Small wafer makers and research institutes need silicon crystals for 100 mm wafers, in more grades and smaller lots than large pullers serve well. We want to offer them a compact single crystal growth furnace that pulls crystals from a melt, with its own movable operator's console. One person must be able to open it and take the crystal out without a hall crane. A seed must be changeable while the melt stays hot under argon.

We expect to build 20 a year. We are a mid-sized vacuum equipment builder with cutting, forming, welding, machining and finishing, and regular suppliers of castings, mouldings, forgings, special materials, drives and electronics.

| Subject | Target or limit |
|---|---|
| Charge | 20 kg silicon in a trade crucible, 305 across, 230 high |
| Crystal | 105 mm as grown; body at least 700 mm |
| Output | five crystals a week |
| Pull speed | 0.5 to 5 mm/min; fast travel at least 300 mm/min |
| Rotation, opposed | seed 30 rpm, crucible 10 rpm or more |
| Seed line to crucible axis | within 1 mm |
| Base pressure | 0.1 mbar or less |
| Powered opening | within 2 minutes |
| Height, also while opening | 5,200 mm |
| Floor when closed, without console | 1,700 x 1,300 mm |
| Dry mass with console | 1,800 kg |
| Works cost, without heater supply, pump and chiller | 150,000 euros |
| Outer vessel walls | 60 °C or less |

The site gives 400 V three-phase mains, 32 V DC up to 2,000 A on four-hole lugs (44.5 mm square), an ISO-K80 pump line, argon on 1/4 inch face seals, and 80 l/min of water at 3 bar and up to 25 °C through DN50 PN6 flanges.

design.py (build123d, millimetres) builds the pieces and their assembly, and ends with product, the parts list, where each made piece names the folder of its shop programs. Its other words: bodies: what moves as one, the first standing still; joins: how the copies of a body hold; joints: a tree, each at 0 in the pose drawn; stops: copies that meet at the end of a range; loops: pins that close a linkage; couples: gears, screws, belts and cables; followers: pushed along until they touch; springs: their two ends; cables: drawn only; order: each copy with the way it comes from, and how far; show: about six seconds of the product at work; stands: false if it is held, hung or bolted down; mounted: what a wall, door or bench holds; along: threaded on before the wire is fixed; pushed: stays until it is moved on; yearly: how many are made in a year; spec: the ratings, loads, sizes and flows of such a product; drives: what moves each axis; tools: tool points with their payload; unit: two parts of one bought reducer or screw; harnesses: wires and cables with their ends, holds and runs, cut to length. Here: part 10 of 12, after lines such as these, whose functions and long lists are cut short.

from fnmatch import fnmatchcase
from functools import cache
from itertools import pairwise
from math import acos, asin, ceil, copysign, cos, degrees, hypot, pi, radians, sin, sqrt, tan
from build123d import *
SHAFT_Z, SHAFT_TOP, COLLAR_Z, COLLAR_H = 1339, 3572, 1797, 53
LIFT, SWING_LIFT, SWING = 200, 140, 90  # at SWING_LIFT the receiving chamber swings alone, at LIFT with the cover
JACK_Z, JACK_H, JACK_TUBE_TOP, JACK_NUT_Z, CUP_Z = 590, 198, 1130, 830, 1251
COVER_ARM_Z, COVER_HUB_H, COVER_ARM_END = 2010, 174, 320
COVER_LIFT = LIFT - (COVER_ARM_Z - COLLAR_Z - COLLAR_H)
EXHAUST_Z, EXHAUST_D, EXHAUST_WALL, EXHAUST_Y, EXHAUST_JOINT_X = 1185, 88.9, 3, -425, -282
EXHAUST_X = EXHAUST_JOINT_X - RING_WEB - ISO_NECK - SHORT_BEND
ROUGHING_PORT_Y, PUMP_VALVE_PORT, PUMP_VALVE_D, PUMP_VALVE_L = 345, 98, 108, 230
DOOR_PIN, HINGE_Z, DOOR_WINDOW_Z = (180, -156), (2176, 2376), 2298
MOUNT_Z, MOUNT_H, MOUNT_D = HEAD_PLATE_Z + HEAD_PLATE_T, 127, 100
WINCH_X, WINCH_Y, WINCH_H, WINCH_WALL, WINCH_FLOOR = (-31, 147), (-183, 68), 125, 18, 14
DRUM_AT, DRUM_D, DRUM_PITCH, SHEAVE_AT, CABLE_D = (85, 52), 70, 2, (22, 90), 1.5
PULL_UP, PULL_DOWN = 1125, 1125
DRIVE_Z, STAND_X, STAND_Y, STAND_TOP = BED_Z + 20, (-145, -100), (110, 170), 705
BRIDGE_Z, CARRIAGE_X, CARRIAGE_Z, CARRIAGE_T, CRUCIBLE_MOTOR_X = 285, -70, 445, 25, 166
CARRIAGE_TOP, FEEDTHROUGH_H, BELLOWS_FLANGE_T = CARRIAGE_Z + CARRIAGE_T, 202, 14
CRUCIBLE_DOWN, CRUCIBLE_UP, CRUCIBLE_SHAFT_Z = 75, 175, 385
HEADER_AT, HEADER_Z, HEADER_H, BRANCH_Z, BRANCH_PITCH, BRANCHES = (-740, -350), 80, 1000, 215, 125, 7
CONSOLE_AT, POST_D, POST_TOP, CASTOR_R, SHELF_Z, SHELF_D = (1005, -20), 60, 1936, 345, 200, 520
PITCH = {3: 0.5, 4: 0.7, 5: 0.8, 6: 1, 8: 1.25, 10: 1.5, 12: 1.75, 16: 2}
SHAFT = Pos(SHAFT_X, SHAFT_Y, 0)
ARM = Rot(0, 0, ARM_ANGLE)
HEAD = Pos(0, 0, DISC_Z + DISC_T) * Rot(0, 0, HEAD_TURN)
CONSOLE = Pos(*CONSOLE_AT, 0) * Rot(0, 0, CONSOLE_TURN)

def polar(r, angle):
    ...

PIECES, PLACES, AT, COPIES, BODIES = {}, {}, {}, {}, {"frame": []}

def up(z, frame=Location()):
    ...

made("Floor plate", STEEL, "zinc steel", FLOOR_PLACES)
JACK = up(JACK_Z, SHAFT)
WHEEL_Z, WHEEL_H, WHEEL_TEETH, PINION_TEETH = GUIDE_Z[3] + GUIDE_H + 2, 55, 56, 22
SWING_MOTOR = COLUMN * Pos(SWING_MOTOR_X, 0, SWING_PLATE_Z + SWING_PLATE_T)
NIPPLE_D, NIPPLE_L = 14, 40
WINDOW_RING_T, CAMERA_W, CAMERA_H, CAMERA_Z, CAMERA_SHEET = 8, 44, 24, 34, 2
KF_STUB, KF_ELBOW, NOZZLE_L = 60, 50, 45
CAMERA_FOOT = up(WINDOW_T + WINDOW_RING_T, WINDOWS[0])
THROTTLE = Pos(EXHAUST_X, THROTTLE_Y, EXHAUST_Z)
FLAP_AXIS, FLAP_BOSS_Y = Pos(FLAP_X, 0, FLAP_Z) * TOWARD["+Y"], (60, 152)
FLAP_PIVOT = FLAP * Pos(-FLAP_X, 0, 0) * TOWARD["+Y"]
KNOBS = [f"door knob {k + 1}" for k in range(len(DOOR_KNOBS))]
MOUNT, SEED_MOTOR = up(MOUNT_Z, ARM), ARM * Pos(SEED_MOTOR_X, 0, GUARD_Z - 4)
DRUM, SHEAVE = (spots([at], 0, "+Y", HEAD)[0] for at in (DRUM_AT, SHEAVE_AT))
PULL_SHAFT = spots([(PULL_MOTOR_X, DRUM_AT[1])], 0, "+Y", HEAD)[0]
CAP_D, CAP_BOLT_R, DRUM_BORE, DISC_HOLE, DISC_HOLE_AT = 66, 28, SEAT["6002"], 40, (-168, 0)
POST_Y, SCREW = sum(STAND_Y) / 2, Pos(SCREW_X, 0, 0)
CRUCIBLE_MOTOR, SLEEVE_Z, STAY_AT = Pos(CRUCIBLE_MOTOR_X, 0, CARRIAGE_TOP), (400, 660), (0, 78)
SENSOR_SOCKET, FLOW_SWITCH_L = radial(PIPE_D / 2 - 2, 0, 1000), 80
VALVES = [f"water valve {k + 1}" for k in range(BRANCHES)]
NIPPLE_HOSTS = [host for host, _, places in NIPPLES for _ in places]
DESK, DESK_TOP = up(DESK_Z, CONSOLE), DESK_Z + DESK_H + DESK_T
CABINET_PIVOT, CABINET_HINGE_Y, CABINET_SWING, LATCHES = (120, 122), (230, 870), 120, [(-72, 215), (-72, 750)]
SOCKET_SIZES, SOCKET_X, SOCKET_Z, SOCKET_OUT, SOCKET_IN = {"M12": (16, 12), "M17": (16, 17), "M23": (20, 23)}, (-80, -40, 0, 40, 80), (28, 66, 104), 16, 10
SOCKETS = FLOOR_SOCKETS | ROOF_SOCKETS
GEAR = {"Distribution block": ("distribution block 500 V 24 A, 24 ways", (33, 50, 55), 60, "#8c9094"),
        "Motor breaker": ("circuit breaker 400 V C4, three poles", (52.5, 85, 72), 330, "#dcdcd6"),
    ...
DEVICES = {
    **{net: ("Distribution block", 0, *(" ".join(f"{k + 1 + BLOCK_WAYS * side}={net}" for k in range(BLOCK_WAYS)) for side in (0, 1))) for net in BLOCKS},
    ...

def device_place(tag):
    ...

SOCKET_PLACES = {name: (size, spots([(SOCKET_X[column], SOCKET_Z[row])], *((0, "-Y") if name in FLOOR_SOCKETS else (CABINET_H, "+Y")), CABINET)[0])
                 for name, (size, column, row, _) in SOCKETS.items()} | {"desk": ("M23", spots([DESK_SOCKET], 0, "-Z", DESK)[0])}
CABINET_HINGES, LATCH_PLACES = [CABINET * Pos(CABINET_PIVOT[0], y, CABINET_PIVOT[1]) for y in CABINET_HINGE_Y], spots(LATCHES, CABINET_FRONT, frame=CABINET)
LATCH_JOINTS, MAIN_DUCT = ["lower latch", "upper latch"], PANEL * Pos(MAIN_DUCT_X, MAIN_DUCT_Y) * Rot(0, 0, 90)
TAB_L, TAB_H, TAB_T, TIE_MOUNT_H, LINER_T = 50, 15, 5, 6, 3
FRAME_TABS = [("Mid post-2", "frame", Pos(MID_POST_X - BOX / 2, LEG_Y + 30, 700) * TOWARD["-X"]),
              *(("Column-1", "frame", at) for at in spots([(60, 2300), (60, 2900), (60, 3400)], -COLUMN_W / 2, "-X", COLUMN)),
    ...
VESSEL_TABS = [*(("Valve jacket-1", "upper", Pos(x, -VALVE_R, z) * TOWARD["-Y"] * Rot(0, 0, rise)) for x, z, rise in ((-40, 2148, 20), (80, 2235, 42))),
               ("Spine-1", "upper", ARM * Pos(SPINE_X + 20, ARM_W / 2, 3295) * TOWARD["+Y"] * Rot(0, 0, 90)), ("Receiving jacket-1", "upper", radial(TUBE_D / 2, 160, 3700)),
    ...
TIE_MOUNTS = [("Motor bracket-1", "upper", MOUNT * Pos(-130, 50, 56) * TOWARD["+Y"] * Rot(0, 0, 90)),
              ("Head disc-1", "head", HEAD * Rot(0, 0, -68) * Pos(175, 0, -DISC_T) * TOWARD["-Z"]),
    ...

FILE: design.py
# ---------------------------------------------------------------- joins
def every(name):
    """All copies of a piece or of one of its uses, or the one copy or group that is named."""
    use, _, number = name.rpartition("-")
    return COPIES.get(name) or [COPIES[use][int(number) - 1] if use in COPIES and use not in PIECES else name]


def some(name, *numbers):
    return [COPIES[name][k - 1] for k in numbers]


def copy_at(name, place):
    return f"{name}-{1 + [at.position for at in AT[name]].index(place.position)}"


def named(names):
    return [copy for name in (names.split(", ") if isinstance(names, str) else names) for copy in every(name)]


def join(how, ones, others):
    """Joins the first copies, in equal shares and in turn, to the second."""
    ones, others = named(ones), named(others)
    return [[one, others[k * len(others) // len(ones)], how] for k, one in enumerate(ones)]


def weld(ones, others):
    return join("weld", ones, others)


def chain(how, names):
    names = named(names)
    return [[a, b, how] for a, b in zip(names, names[1:])]


def nipples(*hosts):
    return [f"Water nipple-{k + 1}" for k, host in enumerate(NIPPLE_HOSTS) if host in hosts]


JOINS = [
    # Frame, column and arms: MIG
    *weld("Foot plate", "Foot block"), *weld("Foot block", "Frame leg"), *weld("Frame leg, Vessel pad, Cross rail-5", "Deck"),
    *weld("Long rail", some("Frame leg", 1, 4, 1, 4)), *weld("Long rail", some("Frame leg", 2, 3, 2, 3)),
    *weld("Cross rail", some("Frame leg", 1, 2, 1, 2) + ["Long rail-3"]), *weld("Cross rail", some("Frame leg", 4, 3, 4, 3) + ["Long rail-4"]),
    *weld("Mid post", some("Long rail", 1, 2)), *weld("Mid post", some("Long rail", 3, 4)), *weld("Bed rail", "Cross rail-1"), *weld("Bed rail", "Cross rail-2"),
    *weld("Frame leg-1, Mid post-1, Jack shelf, Gusset-1, Gusset-2", "Jack apron"), *weld("Gusset-1, Gusset-2", "Jack shelf"),
    *weld(["Column foot", "Column cap", "Guide pad", "Dog rail", "Home bracket", *some("Gusset", 3, 4, 5, 6)], "Column"), *weld(some("Gusset", 3, 4, 5, 6), "Column foot"),
    *weld("Hose horn", "Column cap"), *weld("Arm rung, Arm plate, Arm cap-1, Arm cap-2", "Inner arm post"), *weld("Arm rung, Arm cap-3, Arm cap-4", "Outer arm post"),
    *weld("Adjuster lug", some("Arm rung", 1, 3)), *weld("Cover hub, Cover arm sole, Cover arm plate", "Cover arm"), *weld("Pyrometer foot", "Pyrometer post"), *weld("Stand brace", "Front rail post, Rear rail post"),
    *weld("Strap sleeve", 2 * ["Outer arm post", "Spine"]), *weld("Rail boss", "Long rail-4"), *weld("Arm rung-1, Arm rung-2", "Home rail"),
    # Chambers and pipes: TIG; stainless to mild steel with 309L
    *weld("Channel cover", "Base plate"), *weld("Water nipple", NIPPLE_HOSTS),
    *weld("Lower wall, Lower jacket, Main wall, Main jacket, Inner dome, Outer dome", "Recess flange"), *weld("Lower wall, Lower jacket, Main wall, Main jacket", "Spigot flange"),
    *weld("Jacket baffle", "Main wall"), *weld(every("Weld socket")[-1:], "Main jacket"), *weld("Jacket divider", "Lower wall"), *weld("Lower wall, Lower jacket", "Exhaust stub"),
    *weld("Main wall, Main jacket, Lower wall, Lower jacket", "KF25 stub-1, KF25 stub-6"),
    *weld("Cover neck, Port tube", "Inner dome"), *weld("Cover neck, Port tube", "Outer dome"), *weld("Window seat", "Port tube, Door"),
    *chain("weld", "Cover neck, Cover lug, Cover lug plate"), *chain("weld", "Exhaust stub, Long elbow, Front pipe, Exhaust flange-1"),
    *chain("weld", "Exhaust flange-2, Short elbow, Side pipe, Exhaust flange-3"), *weld("KF25 stub-2", "Side pipe"), *weld("Exhaust flange-4, Exhaust flange-5, KF25 stub-5, Pipe stand", "Rear pipe"),
    *weld("Valve flange, Door frame", "Valve floor"), *weld("Frame knuckle, Valve roof", "Door frame"), *weld("Door knuckle, Door flag", "Door"), *weld("Valve baffle", "Valve wall"),
    *[j for shell in ("Valve wall", "Valve jacket") for j in weld("Valve floor, Valve roof, Jacket stay, Door frame, Flap boss, KF25 stub-3, KF25 stub-4, KF16 stub", shell)],
    *weld("Valve roof, Top flange", "Receiving tube"), *weld("Valve roof, Top flange, Saddle", "Receiving jacket"), *weld("Saddle", "Spine"),
    *weld("Argon fitting-2", "Cover neck"), *chain("weld", "Argon fitting-1, Chamber lid, Level bellows, Head plate"),
    *weld("Shaft bellows", "Bellows flange-1"),  # its upper end is welded too, to the flange on the frame
    *weld(["Header cap", "Inlet pipe", "Frame leg-1", *every("Weld socket")[:BRANCHES]], "Supply header"), *weld("Water flange-1, Weld socket-8", "Inlet pipe"), *weld("Gas plate", "Frame leg-4"),
    *weld(["Return cap", "Water flange-2", "Cross rail-1", "Cross rail-2", *every("Weld socket")[BRANCHES + 1:-1]], "Return header"), *weld("Left desk side, Right desk side", "Desk tub"),
    *weld("Riser eye", "Cross rail-3, Column"), *weld("Tie tab, Vessel tab", [host for host, _, _ in FRAME_TABS + VESSEL_TABS]),
    # Bushes, keys, pins and seals
    *join("press", "Guide bush", "Shaft guide, Cover hub, Cover hub"), *join("press", "Jack bush, Keeper bush", "Jack tube, Swing plate"), *join("press", "Post plug", "Pyrometer post"),
    *join("press", "Jack key, Feather key, Drum key, Screw key", "Jack screw, Swing wheel, Drum shaft, Ball screw"), *join("press", "Drum pulley key", "Drum shaft"),
    *join("press", "Swing pinion key, Seed motor pulley key, Pull pulley key, Crucible motor pulley key", "Swing motor shaft, Seed motor shaft, Pull motor shaft, Crucible motor shaft"),
    *join("press", "Shaft pin", "Lift shaft"), *join("press", "Cup pin", "Jack ram"), *join("press", "Collar pin", "Lift collar"),
    *join("clamp", "Arm clamp", "Lift shaft"), *join("press", "Hinge pin", "Frame knuckle"),
    *join("press", "Flap pin", "Flap shaft, Flap"), *join("press", "Flap bush, Flap shaft seal", "Flap boss"),
    *join("snap", "Neck seal, Seat seal, Door seal", "Cover neck, Valve flange, Door frame"),  # O-rings squeezed into dovetail grooves
    *join("press", "Jack bearing outer, Jack thrust seat", "Jack housing"), *join("press", "Jack bearing inner, Jack thrust race", "Jack screw"),
    *join("press", "Shaft thrust seat, Shaft thrust race", "Thrust cup, Lift shaft"),
    *join("press", "Spindle bearing outer", "Bearing mount"), *join("press", "Spindle bearing inner", "Seed spindle"),
    *join("press", "Drum bearing outer", "Winch housing"), *join("press", "Drum bearing inner", "Drum shaft"),
    *join("press", "Sheave bearing outer, Sheave bearing inner", "Sheave, Load cell"),
    *join("press", "Screw bearing outer, Top bearing outer", "Lower bridge, Lower bridge, Top bridge"), *join("press", "Screw bearing inner, Top bearing inner", "Ball screw"),
    *join("press", "Castor fork", "Star base"), *join("press", "Clinch nut", 5 * ["Left desk side"] + 3 * ["Right desk side"] + 2 * ["Desk tub"] + 2 * ["Left desk side"] + 2 * ["Right desk side"]),
    # Cabinet, earth studs and tie mounts
    *weld("Cabinet floor, Cabinet roof, Cabinet hinge pin, Panel boss", "Cabinet body"), *weld("Cabinet hinge cap", "Cabinet door"),
    *weld("Earth stud", "Cabinet body, Cabinet body, Cabinet door, Cabinet body, Deck, Long rail-2, Console shelf, Console shelf, Desk tub"),
    *join("glue", "Cabinet gasket, Tie mount", ["Cabinet door", *(host for host, _, _ in TIE_MOUNTS)]), *join("snap", "End clamp", "Mounting rail"),
    *[[copy_at(piece, device_place(tag)), f"Mounting rail-{rail + 1}", "snap"] for tag, (piece, rail, *_) in DEVICES.items() if rail is not None],
    # Vacuum clamps
    *join("clamp", "KF25 clamp, KF16 clamp", "KF25 stub, Roughing valve, KF16 stub"),
    *join("clamp", "KF25 clamp, KF16 clamp", "Pyrometer window, Process gauge, Relief valve-1, Hose nozzle-1, Roughing valve, Relief valve-2, Hose nozzle-2, Chamber gauge"),
    *join("clamp", "Claw clamp", "Exhaust flange-2, Throttle body, Exhaust flange-4, Pump valve"), *join("clamp", "Claw clamp jaw", "Exhaust flange-1, Exhaust flange-3, Throttle body, Exhaust flange-5"),
    # What its weight holds: the main barrel, the hot zone, and the gear on the console
    *join("rests", "Recess flange-2", "Spigot flange-1"), *chain("rests", "Funnel shield, Top ring, Heat shield, Spill tray, Bottom felt, Base plate"),
    *join("rests", "Side felt, Top felt", "Bottom felt, Top ring"), *chain("rests", "Crucible dish, Pedestal, Crucible shaft"),
    *join("rests", "Quartz sleeve", "Base plate"), *join("rests", "Susceptor segment", "Crucible dish"), *join("rests", 3 * ["Crucible"], "Susceptor segment"),
    *join("rests", "Keyboard, Mouse", "Keyboard tray"), *join("rests", "Power backup, Computer", "Console shelf"),
]


# ---------------------------------------------------------------- order of assembly
ABOVE, BELOW, LEFT, RIGHT, FRONT, BACK = (0, 0, 1), (0, 0, -1), (-1, 0, 0), (1, 0, 0), (0, -1, 0), (0, 1, 0)


def place_of(copy):
    name, _, number = copy.rpartition("-")
    return PLACES[name][int(number) - 1]


def way_in(place, way=ABOVE):
    return [round(v, 5) for v in (place * Pos(*way)).position - place.position]


def point(place, *at):
    return [round(v, 3) for v in (place * Pos(*(at or (0, 0, 0)))).position]


def put(names, way=ABOVE, travel=100):
    """One step a piece; its copies come the same way."""
    return [{"put": every(name), "from": list(way), "travel": travel} for name in (names.split(", ") if isinstance(names, str) else names)]


def fit(names, travel=None, way=ABOVE):
    """Each copy comes along its own axis; a screw by its own length."""
    steps = {}
    for copy in named(names):
        steps.setdefault((next(use for use in COPIES if copy in COPIES[use]), *way_in(place_of(copy), way)), []).append(copy)
    return [{"put": group, "from": list(key[1:]), "travel": travel or float(PIECES[group[0].rpartition("-")[0]]["bought"].rpartition("x")[2]) + 2} for key, group in steps.items()]


def singly(names, travel=None):
    return [step for copy in named(names) for step in fit([copy], travel)]


def hooked(name, along):
    """A claw leaves its flange along the pipe, then outward, up or down, and away from the vessel."""
    steps = []
    for copy, place in zip(every(name), AT[name]):
        outward, away = way_in(place, (8, 0, 0)), [0, -300, 0] if way_in(place)[0] else [-500, 0, 0]
        steps.append({"put": [copy], "path": [way_in(place, (0, 0, along)), outward, *([[0, 0, -40], away] if outward[2] < 0 else [[1.5 * v for v in (*outward[:2], 0)], [0, 0, 200]])]})
    return steps


def unit(names, way=ABOVE, travel=100):
    """The parts of a bought unit come together."""
    return [{"put": named(names), "from": list(way), "travel": travel}]


def led(names, *path):
    return [{"put": named(names), "path": [list(move) for move in path]}]


def sprung(names):
    """Rubber rings that are stretched or folded into their grooves."""
    return [{"put": [copy], "in_place": "opened"} for copy in named(names)]


def aside(name, *steps):
    return [{"group": name, "steps": [step for part in steps for step in part]}]


def rings(name, k=1):
    return f"{name} outer-{k}, {name} inner-{k}"


def window(k):
    return fit(f"Window seal-{k}, Window pane-{k}, Pane cushion-{k}, Window ring-{k}", 20) + fit(some("Window screw", *range(4 * k - 3, 4 * k + 1)))


def kf_joint(size, k, fitting):
    return fit(f"KF{size} ring-{k}, {fitting}", 20) + fit(f"KF{size} clamp jaw-{k}", 30, LEFT) + fit(f"KF{size} clamp-{k}", 30, RIGHT)


ARM_BACK, HEAD_FRONT, HEAD_BACK = way_in(ARM, LEFT), way_in(HEAD, FRONT), way_in(HEAD, BACK)
ORDER = [step for part in [
    # Frame and water headers
    aside("frame", put("Long rail-1"), put("Frame leg-1", LEFT), put("Frame leg-2", RIGHT), put("Cross rail-1, Cross rail-2, Bed rail"), put("Frame leg-3, Frame leg-4, Long rail-2", BACK, 120),
          put("Mid post"), put("Long rail-3, Long rail-4, Cross rail-3, Cross rail-4, Cross rail-5", ABOVE, 120), put("Jack apron, Jack shelf, Gusset-1, Gusset-2", BACK),
          put("Deck, Vessel pad"), put("Foot block, Foot plate", BELOW), fit(["Riser eye-1", "Rail boss", *some("Tie tab", 1, *range(8, 18))], 20), singly(some("Tie tab", *range(18, 23), 31), 20),
          aside("supply header", put("Supply header, Header cap-2"), put("Header cap-1", BELOW), fit(["Inlet pipe", "Water flange-1", *every("Weld socket")[:BRANCHES + 1]], 30)), put("@supply header", LEFT),
          aside("return header", put("Return header"), put("Return cap", RIGHT), fit(["Water flange-2", *every("Weld socket")[BRANCHES + 1:-1]], 30)),
          led("@return header", (0, 0, 100), (-1200, 0, 0)), put("Gas plate", BACK), fit("Earth stud-5, Earth stud-6", 20)),
    put("Floor plate, Levelling wedge, @frame"), singly("Foot screw"), unit("Water valve, Valve lever", LEFT), put("Water gauge, Water sensor-1"), fit("Flow switch", 20),
    put("Flow controller", BACK), fit("Flow controller screw"), fit("Gas hose end", 20),
    # Base plate with electrodes, lower barrel and exhaust
    *[aside(f"electrode {k}", put(f"Electrode-{k}"), sprung(f"Electrode seal-{k}")) for k in (1, 2, 3, 4)],
    aside("base", put("Base plate"), put("Channel cover", BELOW), fit(nipples("Channel cover-1"), 20), put("Sleeve seal"), fit("Electrode sleeve", 20),
          put([f"@electrode {k}" for k in (1, 2, 3, 4)], ABOVE, 260), put(some("Electrode nut", 1, 2, 3, 4, 5, 7), BELOW, 220)),
    put("@base", ABOVE, 250), put(["Bus insulator", "Bus plate", *some("Electrode nut", 9, 11, 6, 8), "Lower bus plate", *some("Electrode nut", 10, 12)], BELOW, 220), fit("Insulator screw"),
    put("Terminal hood", BACK, 300), fit("Hood washer", 10), fit("Hood screw"),
    put("Electrode lance", BELOW, 280), fit("Electrode tail", 10),
    aside("lower barrel", put("Recess flange-1, Lower wall, Jacket divider, Lower jacket, Spigot flange-1"), put("Exhaust stub, Long elbow", FRONT), put("Front pipe, Exhaust flange-1", LEFT),
          fit(nipples("Lower jacket-1"), 20), fit("KF25 stub-6", 40, BELOW)),
    put("Vessel seal-1, @lower barrel"), fit("Vessel claw", 30, RIGHT), fit("Claw screw"), kf_joint(25, 6, "Relief valve-2"),
    aside("side pipe", put("Side pipe, KF25 stub-2"), put("Short elbow", FRONT), put("Exhaust flange-2", RIGHT), put("Exhaust flange-3", BACK)),
    aside("rear pipe", put("Pipe stand, Rear pipe, KF25 stub-5"), put("Exhaust flange-4", FRONT), put("Exhaust flange-5", BACK)),
    put("Exhaust ring-1, @side pipe", LEFT), put("Exhaust ring-2", BACK, 20), unit("Throttle body, Throttle vane", BACK, 20), put("Exhaust ring-3, @rear pipe", BACK, 20),
    fit("Pipe stand screw"), put("Exhaust ring-4, Pump valve", BACK, 20), hooked("Claw clamp", 3), hooked("Claw clamp jaw", 28),
    kf_joint(25, 2, "Process gauge"), kf_joint(25, 5, "Roughing valve"), kf_joint(25, 7, "Hose nozzle-2"),
    # Crucible drive
    aside("front post", put("Front rail post"), put("Stand brace-1", RIGHT)), aside("rear post", put("Rear rail post"), put("Stand brace-2", RIGHT)),
    aside("screw unit", unit("Ball screw, Ball nut"), put("Bearing cap-1", BELOW, 120), unit(rings("Screw bearing", 2), BELOW, 120), unit(rings("Screw bearing", 1), BELOW, 120),
          put("Screw lock nut, Lower bridge", BELOW, 120), fit(some("Bearing cap screw", 1, 2, 3, 4)), put("Stop post-1"), put("Screw key", RIGHT, 20)),
    aside("crucible drive", put("Drive base, @front post, @rear post"), fit("Post foot screw"), unit("Stroke motor case, Stroke motor output"), fit("Stroke motor screw"),
          put("@screw unit", ABOVE, 520), fit("Lower bridge screw"),
          unit("Guide rail", RIGHT, 20), fit("Rail screw"), put(some("Guide block", 1, 3, 2, 4), ABOVE, 450),
          put("Carriage cheek", RIGHT), fit("Block screw"), put("Carriage plate", ABOVE, 320), fit("Carriage screw, Ball nut screw"),
          put("Top bridge"), unit(rings("Top bearing")), put("Bearing cap-2"), fit(["Top bridge screw", *some("Bearing cap screw", 5, 6, 7, 8)]), put("Stop post-2", BELOW, 20),
          unit("Feedthrough case, Feedthrough sleeve"), unit("Crucible motor case, Crucible motor shaft"), fit("Feedthrough screw, Crucible motor screw"),
          fit("Crucible motor pulley key", 10, RIGHT), put("Crucible motor pulley, Crucible belt, Crucible pulley", BELOW, 50), fit("Crucible motor pulley screw, Crucible pulley screw", 16),
          put("Belt pan", BELOW, 50), put("Stroke limit switch, Stroke flag", LEFT), put("Plug box", FRONT), fit("Pan screw, Flag screw, Stroke switch screw, Plug box screw")),
    aside("bellows", put("Bellows flange-1, Shaft bellows, Bellows flange-2, Bellows seal-2"), put("Bellows seal-1", BELOW)),
    led("@bellows", (0, 0, -260), (600, 0, 0)),
    *[led(f"Bellows screw-{k + 7}", (0, 0, -270), (round(x), round(y), 0), (900 if x > 0 else -900, 0, 0)) for k, (x, y, _) in enumerate(point(at) for at in AT["Bellows screw"][6:])],
    put("@crucible drive", LEFT, 1100), singly("Jacking screw"), singly(some("Bellows screw", *range(1, 7))),
    *[led(copy, (0, 0, 80), (0, copysign(500, place_of(copy).position.Y), 0)) for copy in named("Drive base washer, Drive base screw")],
    aside("crucible shaft", put("Crucible shaft"), sprung("Crucible shaft seal"), put("Dip pipe", BELOW, 650)), put("@crucible shaft", ABOVE, 950),
    put("Shaft nut, Union stay", BELOW, 30), unit("Union rotor, Union body", BELOW), fit("Union screw"),
    # Hot zone and main barrel
    put("Electrode post, Quartz sleeve, Bottom felt, Spill tray, Heater, Heater bolt, Pedestal, Crucible dish", ABOVE, 500), put(every("Susceptor segment"), ABOVE, 400),
    put("Crucible, Heat shield, Side felt, Top ring, Top felt, Funnel shield", ABOVE, 700),
    aside("main barrel", put("Recess flange-2, Main wall"), put([*every("Jacket baffle"), "Main jacket", "Spigot flange-2"], ABOVE, 600),
          fit([*some("Vessel tab", 6, 11), *nipples("Main jacket-1"), every("Weld socket")[-1]], 20), fit("KF25 stub-1", 40, BELOW)),
    put("Vessel seal-2, @main barrel", ABOVE, 650), put("Vessel seal-3"), kf_joint(25, 1, "Pyrometer window"), fit("Water sensor-2", 50),
    aside("pyrometer post", put("Pyrometer foot, Pyrometer post"), put("Pyrometer arm, Post plug, Pyrometer", ABOVE, 250), fit("Pyrometer arm screw, Pyrometer screw")),
    put("@pyrometer post"), singly(some("Pyrometer foot screw", 1, 2, 4)), led("Pyrometer foot screw-3", (0, 0, 40), (0, -15, 0), (300, 0, 0)),
    # Column and jack
    aside("column", put("Column foot, Column, Column cap, Hose horn"), put("Guide pad, Dog rail", FRONT), put("Home bracket", RIGHT), fit(some("Gusset", 3, 4, 5, 6), 100, BACK),
          fit(["Riser eye-2", *some("Tie tab", 2, 3, 4, 6, 7, 23, 24, 26, 27, 28, 29, 30)], 20)),
    led("@column", (0, 0, 5), (-500, 0, 0)), led(some("Column screw", 2, 6), (0, 0, 70), (0, -400, 0)), singly(some("Column screw", 1, 3, 4, 5, 7, 8)), put("Lift limit switch", FRONT), fit("Lift switch screw"), sprung("Riser grommet"),
    aside("jack housing", put("Jack housing"), unit(rings("Jack bearing"), BELOW, 30), unit("Jack thrust seat, Jack thrust race")), put("@jack housing", BACK, 200),
    unit("Jack screw, Jack nut", ABOVE, 620), put("Jack key", RIGHT, 20),
    led("Lift motor case, Lift motor output", (0, 0, -70), (0, 250, 0), (-600, 0, 0)), led("Jack housing screw", (0, 0, -340), (0, 250, 0), (-600, 0, 0)),
    aside("jack bush", put("Jack bush"), sprung("Ram wiper")), put("Jack ram", ABOVE, 250), fit("Nut pin", 20), put("Jack tube, @jack bush", ABOVE, 550),
    aside("cup", put("Thrust cup"), unit("Shaft thrust seat, Shaft thrust race"), put("Ram dog", BACK), fit("Dog screw", 120)),
    led("@cup", (0, 0, 60), (0, -300, 0)), fit("Cup pin", 70),
    *[aside(f"guide {k}", put(f"Shaft guide-{k}, Guide bush-{k}")) + put(f"@guide {k}", FRONT) for k in (1, 2, 3, 4)], fit("Guide screw"), put("Locating pin"),
    aside("collar", put("Lift collar, Collar pin")), put("@collar"),
    # Cover on its arm
    aside("cover arm", put("Cover hub"), put("Cover arm, Cover arm sole, Cover arm plate", way_in(ARM, RIGHT), 300), fit("Tie tab-25", 20), put("Guide bush-5", BELOW), put("Guide bush-6")),
    aside("cover", put("Recess flange-3, Inner dome"), put("Outer dome, Cover neck", ABOVE, 200), fit("Port tube, Window seat-1, Window seat-2", 80), put("Cover lug, Cover lug plate", ARM_BACK),
          fit([*nipples("Outer dome-1", "Window seat-1", "Window seat-2"), *some("Vessel tab", 8, 9, 10)], 25), window(1), window(2), fit("Argon fitting-2, Argon hose end-2", 20),
          aside("camera", put("Camera bracket"), fit("Camera", 20, BELOW), fit("Camera screw")), put("@camera", way_in(CAMERA_FOOT)), fit("Camera foot screw"),
          put("Neck seal"), put("@cover arm", ARM_BACK), fit("Cover arm screw")),
    led("@cover", (0, 0, 50), (0, -900, 0)),
    # Valve box and receiving chamber on the upper arm
    aside("door", put("Door"), put("Door knuckle", FRONT), put("Door flag", BACK), fit(["Window seat-3", *nipples("Window seat-3")], 25), window(3)),
    aside("flap", put("Flap"), fit("Flap arm", 20), fit("Flap pin-2", 40),
          *[fit([copy], 20, BELOW) for copy in named("Shield spacer-1, Shield spacer-2, Flap shield-1, Shield spacer-3, Shield spacer-4, Flap shield-2")], fit("Shield screw")),
    aside("arm", put("Inner arm post"), put("Arm rung, Outer arm post", way_in(ARM, RIGHT)), put("Arm cap-2, Arm cap-4"), put("Arm cap-1, Arm cap-3", BELOW), fit("Adjuster lug, Home rail", 30, FRONT), fit("Tie tab-5", 20),
          fit(some("Strap sleeve", 1, 2, 5, 6), 70), put("Arm plate, Arm clamp", ARM_BACK), fit("Arm screw, Adjuster screw")),
    aside("receiving chamber", put("Valve flange, Valve floor, Valve wall"), put("Valve baffle, Valve jacket", LEFT, 400), fit("Jacket stay", 25),
          put("Valve roof, Receiving tube"), put("Receiving jacket, Top flange", ABOVE, 1500),
          put("Door frame", RIGHT), put("Frame knuckle", FRONT), put("Flap boss", BACK), fit("KF25 stub-3, KF25 stub-4, KF16 stub", 40, BELOW), put("Saddle, Spine", ARM_BACK), fit(some("Strap sleeve", 3, 4, 7, 8), 70),
          fit([*some("Vessel tab", 1, 2, 3, 4, 5, 7), *nipples("Valve jacket-1", "Receiving jacket-1")], 20), put([*every("Flap bush"), *every("Flap shaft seal"), "Flap washer"], BACK),
          led("Seat seal", (0, 0, 60), (300, 0, 0)), led("@flap", (0, 0, 8), (380, 0, 0)), put("Flap shaft", BACK, 180), put("Flap pin-1", RIGHT, 40), unit("Flap motor case, Flap motor shaft", BACK), fit("Flap motor screw"),
          put("Door seal, @door", RIGHT), put("Hinge pin-1", BELOW, 55), put("Hinge pin-2"), put("Door knob", RIGHT), put("Door switch", BACK), fit("Door switch screw"),
          put("Gauge post", FRONT), put("Gauge bar", LEFT), fit("Gauge post screw, Gauge bar screw"), kf_joint(25, 3, "Relief valve-1"), kf_joint(25, 4, "Hose nozzle-1"), kf_joint(16, 1, "Chamber gauge"),
          fit("Upper duct, Lower duct, Strap-1, Strap-2", 40, FRONT), fit("Duct screw"), put("@arm, Strap-3, Strap-4", way_in(ARM, BACK)), fit("Strap screw"), fit("Strap nut", 20)),
    led("@receiving chamber", (0, 0, 30), (0, -900, 0)), fit("Filter post, Glare filter", 10), fit("Filter screw"),
    put("Lift shaft", ABOVE, 2250), fit("Shaft pin", 100), fit("Pinch screw"), singly("Grease nipple", 10),
    # Swing drive
    put("Wheel washer, Swing wheel, Feather key, Swing belt, Swing spacer"),
    aside("swing drive", put("Swing plate"), put("Keeper bush", BELOW), unit("Swing motor case, Swing motor shaft"), fit("Swing motor screw"), fit("Swing pinion key", 10, RIGHT), put("Swing pinion", BELOW), fit("Swing pinion screw")),
    put("@swing drive", ABOVE, 250), fit("Swing plate screw"), fit("Swing switch, Home nut, Home screw", 25),
    aside("seed", put("Ingot, Seed chuck, Rope terminal"), fit("Seed pin", 35), fit("Chuck screw")), put("@seed", ABOVE, 2500),
    aside("levelling mount", put("Chamber lid, Level bellows, Head plate"), fit("Argon fitting-1, Argon hose end-1", 20)),
    put("Lid seal, @levelling mount"), *[led(washer, (0, 0, 15), (*point(place_of(washer))[:2], 0)) for washer in every("Lid washer")], fit("Lid screw", 160), fit("Centring screw, Pull screw, Push screw"),
    aside("spindle", put("Seed spindle"), unit("Slip ring stator, Slip ring rotor", BELOW, 260), put("Seed belt, Spindle pulley", BELOW, 200), fit("Slip ring screw, Spindle pulley screw"),
          unit(rings("Spindle bearing", 2), BELOW, 150), put("Bearing mount", BELOW, 150), unit(rings("Spindle bearing", 1), BELOW), put("Spindle nut, Spindle seal", BELOW)),
    put("Motor stand"), fit("Motor stand screw", 125), put("Motor bracket", ABOVE, 120), fit("Motor bracket screw"), unit("Seed motor case, Seed motor shaft", BELOW, 50), fit("Seed motor screw"),
    put("Guard standoff, Mount seal, @spindle"), fit("Mount screw"), fit("Seed motor pulley key", 10, RIGHT), put("Seed motor pulley", ABOVE, 50), fit("Seed motor pulley screw"), put("Belt guard", ARM_BACK, 350), fit("Guard screw"),
    put("Disc seal-1, Head disc, Disc seal-2"), fit("Disc screw", 40),
    aside("drum", put("Cable drum"), fit("Cable screw"), put("Drum nut", HEAD_FRONT, 40)), aside("sheave", put("Sheave"), unit(rings("Sheave bearing"), HEAD_BACK, 20)),
    aside("winch", put("Winch housing"), put("@drum", ABOVE, 130), fit("Drum nut screw"),
          aside("drum shaft", put("Drum shaft"), fit("Drum key", 10, RIGHT)), put("@drum shaft", HEAD_BACK, 280),
          unit(rings("Drum bearing", 1), HEAD_FRONT), unit(rings("Drum bearing", 2), HEAD_BACK), fit("Cap seal", 70), put("Load cell, Drum encoder", HEAD_FRONT, 200), put("Drum seal", HEAD_BACK), fit("Cap screw"),
          led("@sheave", [12 * v for v in HEAD_BACK], (0, 0, 80)), put("Sheave clip, Winch lid seal, Winch lid"), fit("Winch lid screw")),
    put("@winch"), fit(every("Winch screw")[:-2], 36), unit("Pull motor case, Pull motor shaft", ABOVE, 160), singly("Pull motor screw"),
    fit("Pull pulley key, Drum pulley key", 10, RIGHT), put("Pull pulley, Pull belt, Drum pulley", HEAD_BACK, 40), fit("Pull pulley screw, Drum pulley screw"), put("Pull guard", ABOVE, 130), fit("Pull guard screw"),
    put("Balance weight"), fit(every("Winch screw")[-2:], 36),
    fit(some("Tie mount", 1, 2, 4, 5), 10), sprung("Disc grommet"),
    # Cabinet
    aside("cabinet", put("Cabinet body, Cabinet roof"), put("Cabinet floor", BELOW), put("Cabinet hinge pin", LEFT), fit("Panel boss, Earth stud-1, Earth stud-4", 140), led("Earth stud-2", (30, 0, 0), (0, 60, 0))),
    put("@cabinet", BACK), fit("Cabinet screw", 150),
    aside("panel", put(["Mounting plate", *some("Mounting rail", 1, 2, 3, 4), "Main duct", "Cross duct", "Servo drive"], BACK), fit([*every("Mounting rail screw")[:-2], "Panel gear screw"], 120),
          put([*named(list(GEAR)[:-2]), *every("End clamp")[:-2], "Board standoff", "Interface board"], BACK, 120), fit("Board screw"), fit("Main duct lid, Cross duct lid", 70)),
    put("@panel", BACK, 140), fit("Panel screw", 140), led("Isolator", (20, 0, 0), (0, 80, 0)), fit("Isolator handle", 20), fit("Isolator screw"),
    fit(["M12 socket", "M17 socket", *some("M23 socket", 1, 2)], 20), led("Cabinet fan", (-20, 0, 0), (0, 120, 0)), led("Cabinet switch", (-20, 0, 0), (0, 80, 0)), fit("Cabinet wall screw"),
    aside("cabinet door", put("Cabinet door"), put("Cabinet hinge cap", LEFT), put("Earth stud-3, Cabinet gasket", FRONT)),
    led("Latch case, Latch cam", (-12, 0, 0), (0, 40, 0)), put("@cabinet door, Latch nut", BACK),
    # Console
    aside("left side", put("Left desk side"), fit(some("Clinch nut", 1, 2, 3, 4, 5, 11, 12), 10)), aside("right side", put("Right desk side"), fit(some("Clinch nut", 6, 7, 8, 13, 14), 10)),
    aside("desk", put("Desk tub"), fit(some("Clinch nut", 9, 10), 10), put("@left side", way_in(DESK, LEFT)), put("@right side", way_in(DESK, RIGHT)), fit("Desk front screw"),
          put(every("Tie tab")[-2:], ABOVE, 220), put("Earth stud-9", BELOW), sprung(some("Desk grommet", 1, 2))),
    aside("desk lid", put("Desk lid, Start button, Mode switch, Stop button"), put("Button nut", BELOW), sprung("Desk grommet-3")),
    aside("shelf", put("Console shelf, Earth stud-7, Earth stud-8")),
    aside("console", put("Star base"), unit("Castor fork, Castor wheel", BELOW), put("@shelf"), fit("Shelf screw"), put("Console post, Power backup"), fit("Star screw", 45), unit("Computer, Computer front"),
          put("Desk collar, @desk", ABOVE, 1200), fit("Desk collar screw"), fit("Post grommet", 12), put("Mounting rail-5", ABOVE, 220), fit(every("Mounting rail screw")[-2:], 220),
          put(["Controller", *every("End clamp")[-2:]], ABOVE, 220), fit("M23 socket-3", 20), put("Socket nut", ABOVE, 220), put("@desk lid, Keyboard tray", ABOVE, 1000), fit("Tray screw, Desk screw", 30), put("Keyboard, Mouse, Tie mount-3"),
          put(every("Monitor mount"), ABOVE, 650), fit("Post screw"), put("Monitor plate", FRONT), fit("Monitor plate screw", 20), unit("Lower monitor, Lower screen", FRONT), unit("Upper monitor, Upper screen", FRONT), fit("Monitor screw"),
          unit("Tower base, Green lens, Amber lens, Red lens"), unit("Holster, Pendant", LEFT), fit("Tower screw, Holster screw")),
    put("@console", RIGHT, 300),
] for step in part]


# ---------------------------------------------------------------- axes
def joint(name, kind, on, place, way=ABOVE, moves=None, **more):
    return {"name": name, "type": kind, "on": on, "moves": moves or name, "at": point(place), "axis": way_in(place, way), **more}


CABLE_RATE = pi * DRUM_D / 360
JOINTS = [
    joint("lift", "slide", "frame", up(JACK_TUBE_TOP, SHAFT), moves="ram", range=[0, LIFT]),
    joint("jack screw", "hinge", "frame", up(6, JACK)),
    joint("swing", "hinge", "ram", up(SHAFT_Z, SHAFT), BELOW, "upper", range=[0, SWING], after={"winch": -PULL_UP / CABLE_RATE, "lift": SWING_LIFT}),
    joint("swing wheel", "hinge", "frame", up(WHEEL_Z, SHAFT), BELOW),
    joint("swing pinion", "hinge", "frame", SWING_MOTOR, BELOW),
    # The lift collar raises the cover, and turns it by the collar pin
    joint("cover", "turn-slide", "frame", up(COVER_ARM_Z, SHAFT), range={"slide": [0, COVER_LIFT], "turn": [-SWING, 0]}, after={"winch": -PULL_UP / CABLE_RATE, "lift": LIFT}),
    joint("seed rotation", "hinge", "upper", up(MOUNT_Z + MOUNT_H), moves="head"),
    joint("seed motor", "hinge", "upper", SEED_MOTOR),
    joint("winch", "hinge", "head", DRUM, BELOW, range=[-PULL_UP / CABLE_RATE, PULL_DOWN / CABLE_RATE]),
    joint("drum", "slide", "winch", DRUM, BELOW, range=[-PULL_UP / CABLE_RATE * DRUM_PITCH / 360, PULL_DOWN / CABLE_RATE * DRUM_PITCH / 360]),
    joint("pull motor", "hinge", "head", up(80, PULL_SHAFT), BELOW),
    joint("sheave", "hinge", "head", SHEAVE, BELOW),  # the rope turns it
    joint("pull", "cord", "head", up(SHEAVE_AT[1], HEAD), BELOW, "seed", range=[-PULL_UP, PULL_DOWN]),
    joint("crucible lift", "slide", "frame", Pos(STAND_X[1], 0, CARRIAGE_Z), moves="carriage", range=[-CRUCIBLE_DOWN, CRUCIBLE_UP]),
    joint("ball screw", "hinge", "frame", up(BRIDGE_Z, SCREW)),
    joint("crucible rotation", "hinge", "carriage", up(CARRIAGE_TOP), moves="crucible"),
    joint("crucible motor", "hinge", "carriage", CRUCIBLE_MOTOR),
    joint("flap", "hinge", "upper", FLAP_AXIS, range=[0, 90], after={"winch": -PULL_UP / CABLE_RATE}),
    joint("flap disc", "hinge", "flap", FLAP_PIVOT, range=[-1.9, 1.9], slack=True),
    joint("throttle", "hinge", "frame", THROTTLE, range=[0, 90]),
    joint("door", "hinge", "upper", Pos(*DOOR_PIN, DOOR_WINDOW_Z), BELOW, range=[0, 120], after={knob: 3240 for knob in KNOBS}, holds_by="hand"),
    *[joint(knob, "screw", "upper", at, range=[0, 3240], pitch=PITCH[8], comes_out=True) for knob, at in zip(KNOBS, AT["Door knob"])],
    joint("cabinet door", "hinge", "frame", CABINET_HINGES[0], BACK, range=[0, CABINET_SWING], after={latch: 90 for latch in LATCH_JOINTS}, holds_by="hand", lifts_off=True),
    *[joint(latch, "hinge", "cabinet door", at, range=[0, 90], holds_by=[f"Latch case-{k + 1}", f"Latch cam-{k + 1}"]) for k, (latch, at) in enumerate(zip(LATCH_JOINTS, LATCH_PLACES))],
    *[joint(valve, "hinge", "frame", up(30, at), LEFT, range=[0, 90], holds_by=[f"Water valve-{k + 1}", f"Valve lever-{k + 1}"]) for k, (valve, at) in enumerate(zip(VALVES, AT["Water valve"]))],
]


# ---------------------------------------------------------------- hoses and cables
# A water or vacuum hose's "fitting" is its end pushed over the tail, under a stainless clip; the argon hoses come with their ends welded on, which are not drawn at the site's end
WATER, ARGON, USB = {"kind": "black PU hose 16x12", "d": 16}, {"kind": "black sleeved 316L corrugated metal hose DN6, face seal 1/4 female at both ends", "d": 10}, {"kind": "black USB cable", "d": 4.5, "amps": 0.1}
VACUUM, EARTH_WIRE = {"kind": "black wire-reinforced vacuum hose 16x12", "d": 16}, "4 mm2 flex green-yellow"


def end_on(copy, by, at, way=ABOVE):
    """A plug or fitting at a point of the copy's own frame."""
    copy = every(copy)[0]
    return {"on": copy, "by": by, "at": point(place_of(copy), *at), "out": way_in(place_of(copy), way)}


def nipple_end(k):
    return end_on(f"Water nipple-{k}", "fitting", (0, 0, NIPPLE_L))


def return_end(k):
    return end_on(f"Flow switch-{k}", "fitting", (0, 0, FLOW_SWITCH_L))


def valve_end(k):
    return end_on(f"Water valve-{k}", "fitting", (0, 0, 95))


def gas_end(copy):
    return end_on(copy, "fitting", (0, 0, 58))


def earth_ring(k, way):
    return {**end_on(f"Earth stud-{k}", "ring M6", (0, 0, 4)), "out": way, "row": way_in(place_of(f"Earth stud-{k}"))}


def tied(tab, bundle):
    tab = every(tab)[0]
    return {"tie": tab, "at": point(place_of(tab), 0, 0, (TIE_MOUNT_H if "mount" in tab else TAB_H) + bundle / 2), "along": way_in(place_of(tab), RIGHT)}


def through_eye(grommet):
    return {"by": grommet, "at": point(place_of(grommet)), "along": way_in(place_of(grommet))}


def line(name, kind, one, other, *via, **more):
    """One hose or cable from end to end."""
    return {"name": name, "ends": {"a": one, "b": other}, "runs": [["a", *via, "b"]], "cables": [{**kind, "from": "a", "to": "b"}], **more}


def earth_strap(name, one, other, *via, **more):
    return {"name": name, "ends": {"a": one, "b": other}, "runs": [["a", *via, "b"]], "wires": [["PE", "a.1", "b.1", EARTH_WIRE]], **more}


# The riser's circuits: valve and flow switch, jacket inlet, jacket outlet
RISER_CIRCUITS = [(4, 18, 17), (5, 7, 15), (6, 9, 10), (7, 11, 12)]
RISER_PLUGS = {"swing": 275, "seed": 275, "flap": 285, "seed encoder": 300, "swing switches": 310, "pull": 290, "head": 305, "valve box": 320}
CORE_COLOURS, POWER_COLOURS = ("brown", "white", "blue", "black", "grey", "pink", "violet", "orange", "red", "yellow"), ("brown", "black", "grey")
SENSOR, ENCODER, MOTOR = "3x0.25 screened robot cable", "4x0.25 screened twisted pair robot cable", "4x0.75 screened robot cable"


def socket_copy(name):
    size, place = SOCKET_PLACES[name]
    return copy_at(f"{size} socket", place)


def plugs(*names):
    """The plugs in the sockets of these names."""
    return {f"{name} plug": {**end_on(socket_copy(name), SOCKET_PLACES[name][0], (0, 0, SOCKET_OUT)), "keyed": "coded insert and label"} for name in names}


def field_cable(socket, kind, amps, to=None, pins=None, first=1):
    """The cable from a socket's plug, with all of its pins or some; at the far end they are numbered from first."""
    nets = SOCKETS[socket][3].split()
    colour = lambda pin, net: {"PE": "green-yellow", "N": "blue"}.get(net) or (POWER_COLOURS if "PE" in nets else CORE_COLOURS)[pin - 1]
    return {"kind": kind, "from": f"{socket} plug", "to": to or socket,
            "cores": [[nets[pin - 1], str(pin), str(first + k), colour(pin, nets[pin - 1]), amps] for k, pin in enumerate(pins or range(1, len(nets) + 1))]}


def onward(cable, ways_before=0):
    """The same cable beyond the slip ring."""
    return {**cable, "from": "ring", "cores": [[net, str(int(way) + ways_before), *rest] for net, way, *rest in cable["cores"]]}


def slip_ring_lead(part, r, angle, z):
    return end_on(f"Slip ring {part}-1", "lead", (*polar(r, angle), z), (*polar(1, angle), 0))


def sensor_pair(socket, one, other):
    """Two sensors on one twin plug."""
    return [field_cable(socket, SENSOR, 0.02, one, (1, 3, 4)), field_cable(socket, SENSOR, 0.02, other, (1, 3, 2))]


RISER = {
    "name": "Riser",
    "ends": {**{f"v{c[0]}": valve_end(c[0]) for c in RISER_CIRCUITS}, **{f"r{c[0]}": return_end(c[0]) for c in RISER_CIRCUITS}, **{f"n{k}": nipple_end(k) for c in RISER_CIRCUITS for k in c[1:]},
             "argon": gas_end("Argon hose end-1"), "neck": gas_end("Argon hose end-2"), "gas": gas_end("Gas hose end-1"), "neck gas": gas_end("Gas hose end-2"),
             **{name: end_on(f"Hose nozzle-{k}", "fitting", (0, 0, NOZZLE_L)) for k, name in ((1, "rough"), (2, "pump"))},
             **plugs(*RISER_PLUGS), **{f"swing switch {k}": end_on(f"Swing switch-{k}", "lead", (0, 6, 15), BACK) for k in (1, 2)},
             "swing": end_on("Swing motor case-1", "lead", (-105, 20, 132), BELOW), "seed": end_on("Seed motor case-1", "lead", (0, -36, 100), FRONT),
             "flap": end_on("Flap motor case-1", "lead", (0, -20, 95), FRONT), "door": end_on("Door switch", "lead", (15, -14, 30), RIGHT),
             "vacuum": end_on("Chamber gauge-1", "lead", (0, -13, 55), FRONT), **{name: slip_ring_lead("stator", 49.5, 90, z) for name, z in (("pull", 8), ("head", 18))}},
    "holds": {"deck": through_eye("Riser grommet-1"), "fork": {"at": [-718, -160, 1890], "along": ABOVE}, "guide": through_eye("Riser grommet-2"),
              "column 1": tied("Tie tab-2", 32), "column 2": tied("Tie tab-3", 38), "column 3": tied("Tie tab-4", 38), "horn": tied("Tie tab-6", 36),
              "arm": tied("Tie tab-5", 36), "box 1": tied("Vessel tab-1", 32), "box 2": tied("Vessel tab-2", 16),
              "tube 1": tied("Vessel tab-3", 29), "tube 2": tied("Vessel tab-4", 29), "box 3": tied("Vessel tab-5", 11), "bracket": tied("Tie mount-1", 14),
              "box 4": tied("Vessel tab-7", 34), "side 1": tied("Tie tab-23", 16), "side 2": tied("Tie tab-24", 16), "guard": tied("Tie mount-4", 14), "home": tied("Tie tab-30", 5)},
    "runs": [["v4", 970, [-965, -335, 515], [-890, -290, 425], [-790, -230, 440], "deck"], ["v5", 845, [-965, -335, 640], [-890, -290, 550], [-790, -230, 565], "deck"],
             ["v6", 715, [-965, -335, 765], [-890, -290, 675], [-790, -230, 690], "deck"], ["v7", 595, [-965, -335, 890], [-890, -290, 800], [-790, -230, 815], "deck"],
             *[[f"r{k}", length, [x, 70, 335], [-720, -120, 720], "deck"] for k, x, length in ((4, -470, 930), (5, -515, 910), (6, -560, 895), (7, -605, 890))],
             ["gas", 950, [-752, 380, 640], [-765, -50, 700], "deck"], ["neck gas", 1000, [-790, 380, 630], [-790, -60, 690], "deck"],
             {"via": ["deck", 902, "fork"], "cover": "ties"}, {"via": ["fork", 650, [-755, -160, 2170], [-690, -165, 2335], "guide"], "cover": "ties"},
             ["guide", 735, [-342, -200, 2240], [-200, -235, 2135], "box 1", 154, "box 2"], ["box 1", 430, [70, -195, 2235], [170, -185, 2325], "n18"],
             ["box 2", 610, [190, -175, 2270], [235, -40, 2205], [210, 130, 2260], "n17"],
             {"via": ["guide", 720, [-400, -115, 2400], [-300, -25, 2310], "box 4"], "cover": "ties"},
             ["box 4", 490, [-125, 230, 2240], [-30, 300, 2180], [20, 250, 2152], "n9"], ["box 4", 500, [-130, 230, 2300], [-40, 300, 2400], [20, 250, 2420], "n10"],
             ["guide", 670, [-400, -120, 2300], [-385, -50, 2050], [-415, -35, 1940], "n7"], ["guide", 795, [-342, -205, 2230], [-130, -260, 2080], "n15"],
             ["box 4", 570, [-110, 255, 2275], [0, 350, 2265], [60, 295, 2259], "rough"], ["guide", 800, [-410, -155, 2350], [-375, -60, 2250], [-365, 110, 2120], [-270, 150, 2080], "neck"],
             ["guide", 565, [-650, -165, 2380], [-690, -100, 2250], "side 1", 504, "side 2", 680, [-700, 60, 1330], [-720, 250, 1290], [-620, 345, 1335], "pump"],
             {"via": ["fork", 495, [-712, -40, 2090], "column 1", 604, "column 2", 504, "column 3", 445, [-620, 110, 3640], "horn"], "cover": "ties"},
             ["horn", 890, [-405, 110, 3520], [-430, 130, 3260], [-385, -40, 3110], "arm"],
             ["arm", 705, [-180, 90, 2800], [-140, 190, 2580], "n11"], {"via": ["arm", 470, [-230, -20, 2960], [-185, 20, 3100], "tube 1", 416, "tube 2"], "cover": "ties"}, ["tube 2", 365, [-140, 170, 3820], "n12"],
             ["tube 2", 370, [-160, 30, 3880], [-225, 20, 3960], "argon"],
             *[[f"{name} plug", length, "column 2"] for name, length in RISER_PLUGS.items()], ["column 3", 435, [-670, -20, 3560], [-600, -110, 3605], "swing switch 2"],
             ["swing switches plug", 520, [-560, 165, 2800], [-440, 125, 2990], "home", 175, [-405, -50, 2960], "swing switch 1"],
             ["column 3", 335, "swing"], ["tube 2", 505, [-160, 70, 3900], [-200, 50, 4050], "seed"],
             {"via": ["tube 2", 470, [-150, 60, 3900], [-150, 45, 4060], "bracket", 96, "guard"], "cover": "ties"},
             *[["guard", length, [-125, 60, 4282], [-70, 100, 4282], name] for name, length in (("pull", 240), ("head", 250))],
             {"via": ["arm", 765, [-170, 70, 2800], [-40, 165, 2560], "box 3"], "cover": "ties"}, ["box 3", 270, "flap"], ["box 3", 250, [30, 165, 2335], "door"],
             ["box 3", 415, [-90, 175, 2335], [-220, 90, 2320], "vacuum"]],
    "cables": [*[{**WATER, "from": a, "to": b} for k, inlet, outlet in RISER_CIRCUITS for a, b in ((f"v{k}", f"n{inlet}"), (f"n{outlet}", f"r{k}"))],
               {**ARGON, "from": "gas", "to": "argon"}, {**ARGON, "from": "neck gas", "to": "neck"}, {**VACUUM, "from": "rough", "to": "pump"},
               field_cable("swing", "4x1 cable", 0.3), field_cable("seed", MOTOR, 2.6),
               field_cable("seed encoder", ENCODER, 0.1, "seed", first=5), field_cable("flap", "5x0.5 robot cable", 0.7), *sensor_pair("swing switches", "swing switch 1", "swing switch 2"),
               field_cable("pull", MOTOR, 2.6), field_cable("head", "10x0.14 screened twisted pair robot cable", 0.1), *sensor_pair("valve box", "vacuum", "door")],
}
PULL_CABLES = {
    "name": "Pull motor cables",
    "ends": {"ring": slip_ring_lead("rotor", 30, 100, 50), "pull": end_on("Pull motor case-1", "lead", (14, -85, 115), BACK)},
    "holds": {"disc": tied("Tie mount-5", 12.5)},
    "runs": [["ring", 125, "disc", 430, *(point(HEAD, *at) for at in ((-160, 60, -45), (*DISC_HOLE_AT, -10), (-150, -10, 80), (-80, -10, 115))), "pull"]],
    "cables": [onward(field_cable("pull", MOTOR, 2.6)), onward(field_cable("head", ENCODER, 0.1, "pull", (1, 2, 3, 4), 5), 4)],
}

WINCH_CABLES = {
    "name": "Winch sensor cables",
    "ends": {"ring": slip_ring_lead("rotor", 30, -68, 50), "weight": end_on("Load cell-1", "lead", (0, 0, WINCH_Y[0] - 14), BELOW),
             "drum": end_on("Drum encoder-1", "lead", (0, -20, 36), FRONT)},
    "holds": {"disc": tied("Tie mount-2", 10)},
    "runs": [["ring", 150, "disc", 230, point(HEAD, 30, -255, 25), "weight"], ["disc", 100, "drum"]],
    "cables": [onward(field_cable("head", SENSOR, 0.05, "weight", (5, 6, 7)), 4), onward(field_cable("head", "5x0.14 screened robot cable", 0.05, "drum", (5, 6, 8, 9, 10)), 4)],
}
FRAME_PLUGS = {"mains": 290, "console mains": 310, "lift": 280, "stroke": 290, "crucible": 265, "link": 245, "stroke encoder": 285, "crucible encoder": 280,
               "plug box": 270, "rectifier": 280, "gas": 305, "valve and switch": 315}
FRAME_CABLES = {
    "name": "Frame cables",
    "ends": {**plugs(*FRAME_PLUGS, "desk"), "lift": end_on("Lift motor case-1", "lead", (0, 85, -195), BACK),
             "stroke": end_on("Stroke motor case-1", "M17", (-200, 27, 58), BACK), "stroke encoder": end_on("Stroke motor case-1", "M12", (-268, 18, 58), BACK),
             "crucible": end_on("Crucible motor case-1", "lead", (0, 36, 100), BACK), "plug box": end_on("Plug box-1", "lead", (-30, 0, 60), LEFT),
             "console mains": end_on("Power backup-1", "C13", (-40, 150, 60), BACK),
             **{name: {**end_on(f"Flow controller-{k}", "M12", (0, 70, -38), BELOW), "keyed": "label"} for k, name in ((1, "gas"), (2, "neck gas"))},
             "roughing": end_on("Roughing valve-1", "lead", (0, 21, 105), BACK), "clear": end_on("Lift limit switch-3", "lead", (15, -14, 30), RIGHT),
             "mains": {"by": "open", "at": [-520, 520, 6], "out": RIGHT}, "rectifier": {"by": "open", "at": [-520, 500, 4], "out": RIGHT},
             "frame earth": earth_ring(6, RIGHT), "shelf earth": earth_ring(7, way_in(CONSOLE, BACK))},
    "holds": {"fan": {"at": [-550, 245, 1170], "along": [0.2, 0.2, -1]}, "deck": tied("Tie tab-8", 27), "post": tied("Tie tab-1", 27), "knee": tied("Tie tab-18", 20),
              "foot": tied("Tie tab-9", 19), "sill": tied("Tie tab-10", 14),
              "shelf": {"by": "tape", "on": "Console shelf-1", "at": point(CONSOLE, -10, 230, SHELF_Z + 8), "along": way_in(CONSOLE, FRONT)}},
    "runs": [*[[f"{name} plug", length, "fan"] for name, length in FRAME_PLUGS.items()], {"via": ["fan", 200, "deck", 340, [-505, 310, 860], "post", 260, "knee"], "cover": "ties"},
             ["fan", 395, [-540, 230, 1300], [-420, 240, 1385], "roughing"],
             ["knee", 645, [-450, 240, 320], [-544, -20, 330], "lift"], ["knee", 445, [-420, 290, 290], [-335, 180, 250], "stroke"], ["knee", 450, [-425, 290, 275], [-390, 170, 245], "stroke encoder"],
             ["knee", 990, [-400, 280, 330], [-200, 235, 340], [100, 220, 400], "crucible"], ["knee", 885, [-400, 240, 350], [-300, 100, 350], [-270, -150, 330], [-180, -200, 245], "plug box"],
             {"via": ["post", 435, [-430, 455, 520], "foot"], "cover": "ties"}, ["foot", 390, "mains"], ["foot", 390, "rectifier"],
             ["foot", 540, [-450, 480, 200], [-680, 510, 220], "gas"], ["foot", 610, [-450, 490, 190], [-720, 512, 205], "neck gas"],
             ["valve and switch plug", 470, [-660, 70, 1360], [-675, -70, 1400], [-690, -115, 1500], "clear"],
             {"via": ["foot", 705, [-280, 450, 115], "sill", 1020, [480, 480, 60], [650, 420, 10], [800, 400, 60], point(CONSOLE, -70, 340, 200), "shelf"], "cover": "braid"},
             ["shelf", 345, point(CONSOLE, -15, 150, 235), point(CONSOLE, -60, 205, 290), point(CONSOLE, -125, 205, 265), "console mains"],
             ["shelf", 775, point(CONSOLE, 30, 130, 230), point(CONSOLE, 200, 170, 420), point(CONSOLE, 215, 90, 660), "desk plug"],
             ["frame earth", 140, "sill"], ["shelf", 128, "shelf earth"]],
    "wires": [["PE", "frame earth.1", "shelf earth.1", EARTH_WIRE]],
    "cables": [field_cable("mains", "5x1.5 mains cable", 6), field_cable("console mains", "3x1 mains cable", 2), field_cable("link", "10x0.5 screened twisted pair cable", 0.8, "desk plug"),
               field_cable("lift", "4x1 cable", 0.6), field_cable("stroke", "4x1 screened cable", 2.6), field_cable("stroke encoder", ENCODER, 0.1),
               field_cable("crucible", MOTOR, 2.6), field_cable("crucible encoder", ENCODER, 0.1, "crucible", first=5),
               field_cable("plug box", "6x0.25 screened cable", 0.1), field_cable("rectifier", ENCODER, 0.1), *(field_cable("gas", ENCODER, 0.25, to) for to in ("gas", "neck gas")),
               field_cable("valve and switch", "2x0.25 cable", 0.2, "roughing", (1, 2)), field_cable("valve and switch", SENSOR, 0.02, "clear", (1, 3, 4))],
}
DECK_CABLES = {
    "name": "Deck cables",
    "ends": {**plugs("lift switches", "gauges"), **{level: end_on(f"Lift limit switch-{k}", "lead", (15, -14, 30), RIGHT) for k, level in ((1, "low"), (2, "high"))},
             "pressure": end_on("Process gauge-1", "lead", (0, -25, 55), FRONT), "pyrometer": end_on("Pyrometer-1", "lead", (22, 0, 45), RIGHT)},
    "holds": {"fork": {"at": [-500, 125, 1340], "along": RIGHT}, "corner": tied("Tie tab-29", 11), "column": tied("Tie tab-7", 11), "rail 1": tied("Tie tab-14", 5), "rail 2": tied("Tie tab-13", 5)},
    "runs": [["lift switches plug", 235, "fork", 150, [-435, 105, 1365], "corner", 85, "column"], ["gauges plug", 95, "fork"], ["column", 150, "pressure"],
             ["column", 205, [-440, -125, 1330], "low"], ["column", 330, [-435, -125, 1430], [-460, -120, 1570], "high"],
             ["fork", 585, [-460, 220, 1300], [-520, 435, 1100], "rail 1", 480, [-220, 475, 990], "rail 2", 560, [110, 450, 1100], "pyrometer"]],
    "cables": sensor_pair("lift switches", "low", "high") + sensor_pair("gauges", "pressure", "pyrometer"),
}
EXHAUST_CABLES = {
    "name": "Exhaust cables",
    "ends": {**plugs("throttle"), "throttle": end_on("Throttle body-1", "M12", (0, 36, 74), BACK),
             "pump valve": end_on("Pump valve-1", "lead", (-PUMP_VALVE_D / 2 - 30, 0, PUMP_VALVE_L - 50), BELOW)},
    "holds": {"pipe": {"by": "tape", "on": "Rear pipe-1", "at": [EXHAUST_X - EXHAUST_D / 2 - 2.5, ROUGHING_PORT_Y, EXHAUST_Z], "along": BACK}},
    "runs": [["throttle plug", 370, [-470, 170, 1290], "throttle"], ["throttle plug", 460, [-520, 130, 1280], [-445, 200, 1200], "pipe", 330, [-465, 430, 1215], [-420, 520, 1275], "pump valve"]],
    "cables": [field_cable("throttle", ENCODER, 0.9, pins=(1, 2, 3, 4)), field_cable("throttle", "2x0.25 cable", 0.15, "pump valve", (5, 6))],
}
CAMERA_CABLE = line(
    "Camera cable", field_cable("camera", ENCODER, 0.15), *plugs("camera").values(), end_on("Camera-1", "lead", (0, CAMERA_W / 2 + 6, -CAMERA_H / 2), BACK),
    325, [-535, 128, 2705], [-435, 110, 2690], "column 3", 361, "column 2", 361, "column 1", 620, [-424, -20, 1735], [-418, -140, 1850], "arm", 370, [-365, -120, 2115], [-250, -35, 2080],
    "dome 1", 165, "dome 2", 188, "dome 3", 250, [190, 100, 2075],
    holds={**{f"column {k}": tied(f"Tie tab-{25 + k}", 5.5) for k in (1, 2, 3)}, "arm": tied("Tie tab-25", 5.5),
           **{f"dome {k}": tied(f"Vessel tab-{7 + k}", 5.5) for k in (1, 2, 3)}})
MONITOR_CABLES = {
    "name": "Monitor cables",
    "ends": {**{f"{level} {by}": {**end_on(f"{level} monitor-1", by, (x, 0, -80), BACK), "exit": BELOW} for level in ("Lower", "Upper") for by, x in (("C13", -110), ("HDMI", -75))},
             **{f"{level} supply": end_on("Power backup-1", "C13", (40, 150, z), BACK) for level, z in (("Lower", 60), ("Upper", 110))},
             **{f"{level} video": end_on("Computer-1", "HDMI", (-40, 115, z), BACK) for level, z in (("Lower", 60), ("Upper", 110))}},
    "holds": {f"post {k}": {"by": "tape", "on": "Console post-1", "at": point(CONSOLE, x, y, z), "along": ABOVE} for k, (x, y, z) in enumerate([(-24, 29, 1530), (-35, 19, 1160), (-20, 35, 500)])},
    "runs": [["Upper C13", 200, "post 0", 400, point(CONSOLE, -52, 55, 1420), "post 1"], ["Upper HDMI", 185, "post 0"], ["Lower C13", 205, "post 1"], ["Lower HDMI", 195, "post 1"],
             {"via": ["post 1", 720, point(CONSOLE, -56, 25, DESK_TOP), point(DESK, -90, -20, 0), "post 2"], "cover": "braid"},
             ["post 2", 310, "Lower supply"], ["post 2", 335, "Lower video"], ["post 2", 270, "Upper supply"], ["post 2", 285, "Upper video"]],
    "cables": [cable for level in ("Lower", "Upper") for cable in ({"kind": "3x0.75 mains cable", "d": 6.5, "from": f"{level} supply", "to": f"{level} C13", "amps": 0.2},
                                                                  {"kind": "black HDMI cable", "d": 6, "from": f"{level} video", "to": f"{level} HDMI"})],
}

# Inside cabinet and desk: wire size, colour and amps by net; bus and feedback run in screened twisted pairs
STRANDS = {"PE": ("1.5 mm2 green-yellow", 0), "N": ("1.5 mm2 blue", 6), "*L[123]": ("1.5 mm2 black", 6), "*_[UVW]": ("0.75 mm2 black", 2.6), "*48V": ("1.5 mm2 violet", 7.5),
           "*24V": ("0.5 mm2 red", 3), "0V": ("0.5 mm2 white", 3), "FLAP_M?": ("0.5 mm2 grey", 0.7), "*": ("0.25 mm2 grey", 0.1)}
PAIRED = ("BUS_?", "*_5V", "*_GND", "*_D[+-]")


def numbered(nets):
    return {str(k + 1): net for k, net in enumerate(nets.split())}


def socket_leads(name, **more):
    """A socket's leads go through its hole before their ferrules are clamped."""
    return {**end_on(socket_copy(name), "lead", (0, 0, -SOCKET_IN), BELOW), "fitted_in_place": True, **more}
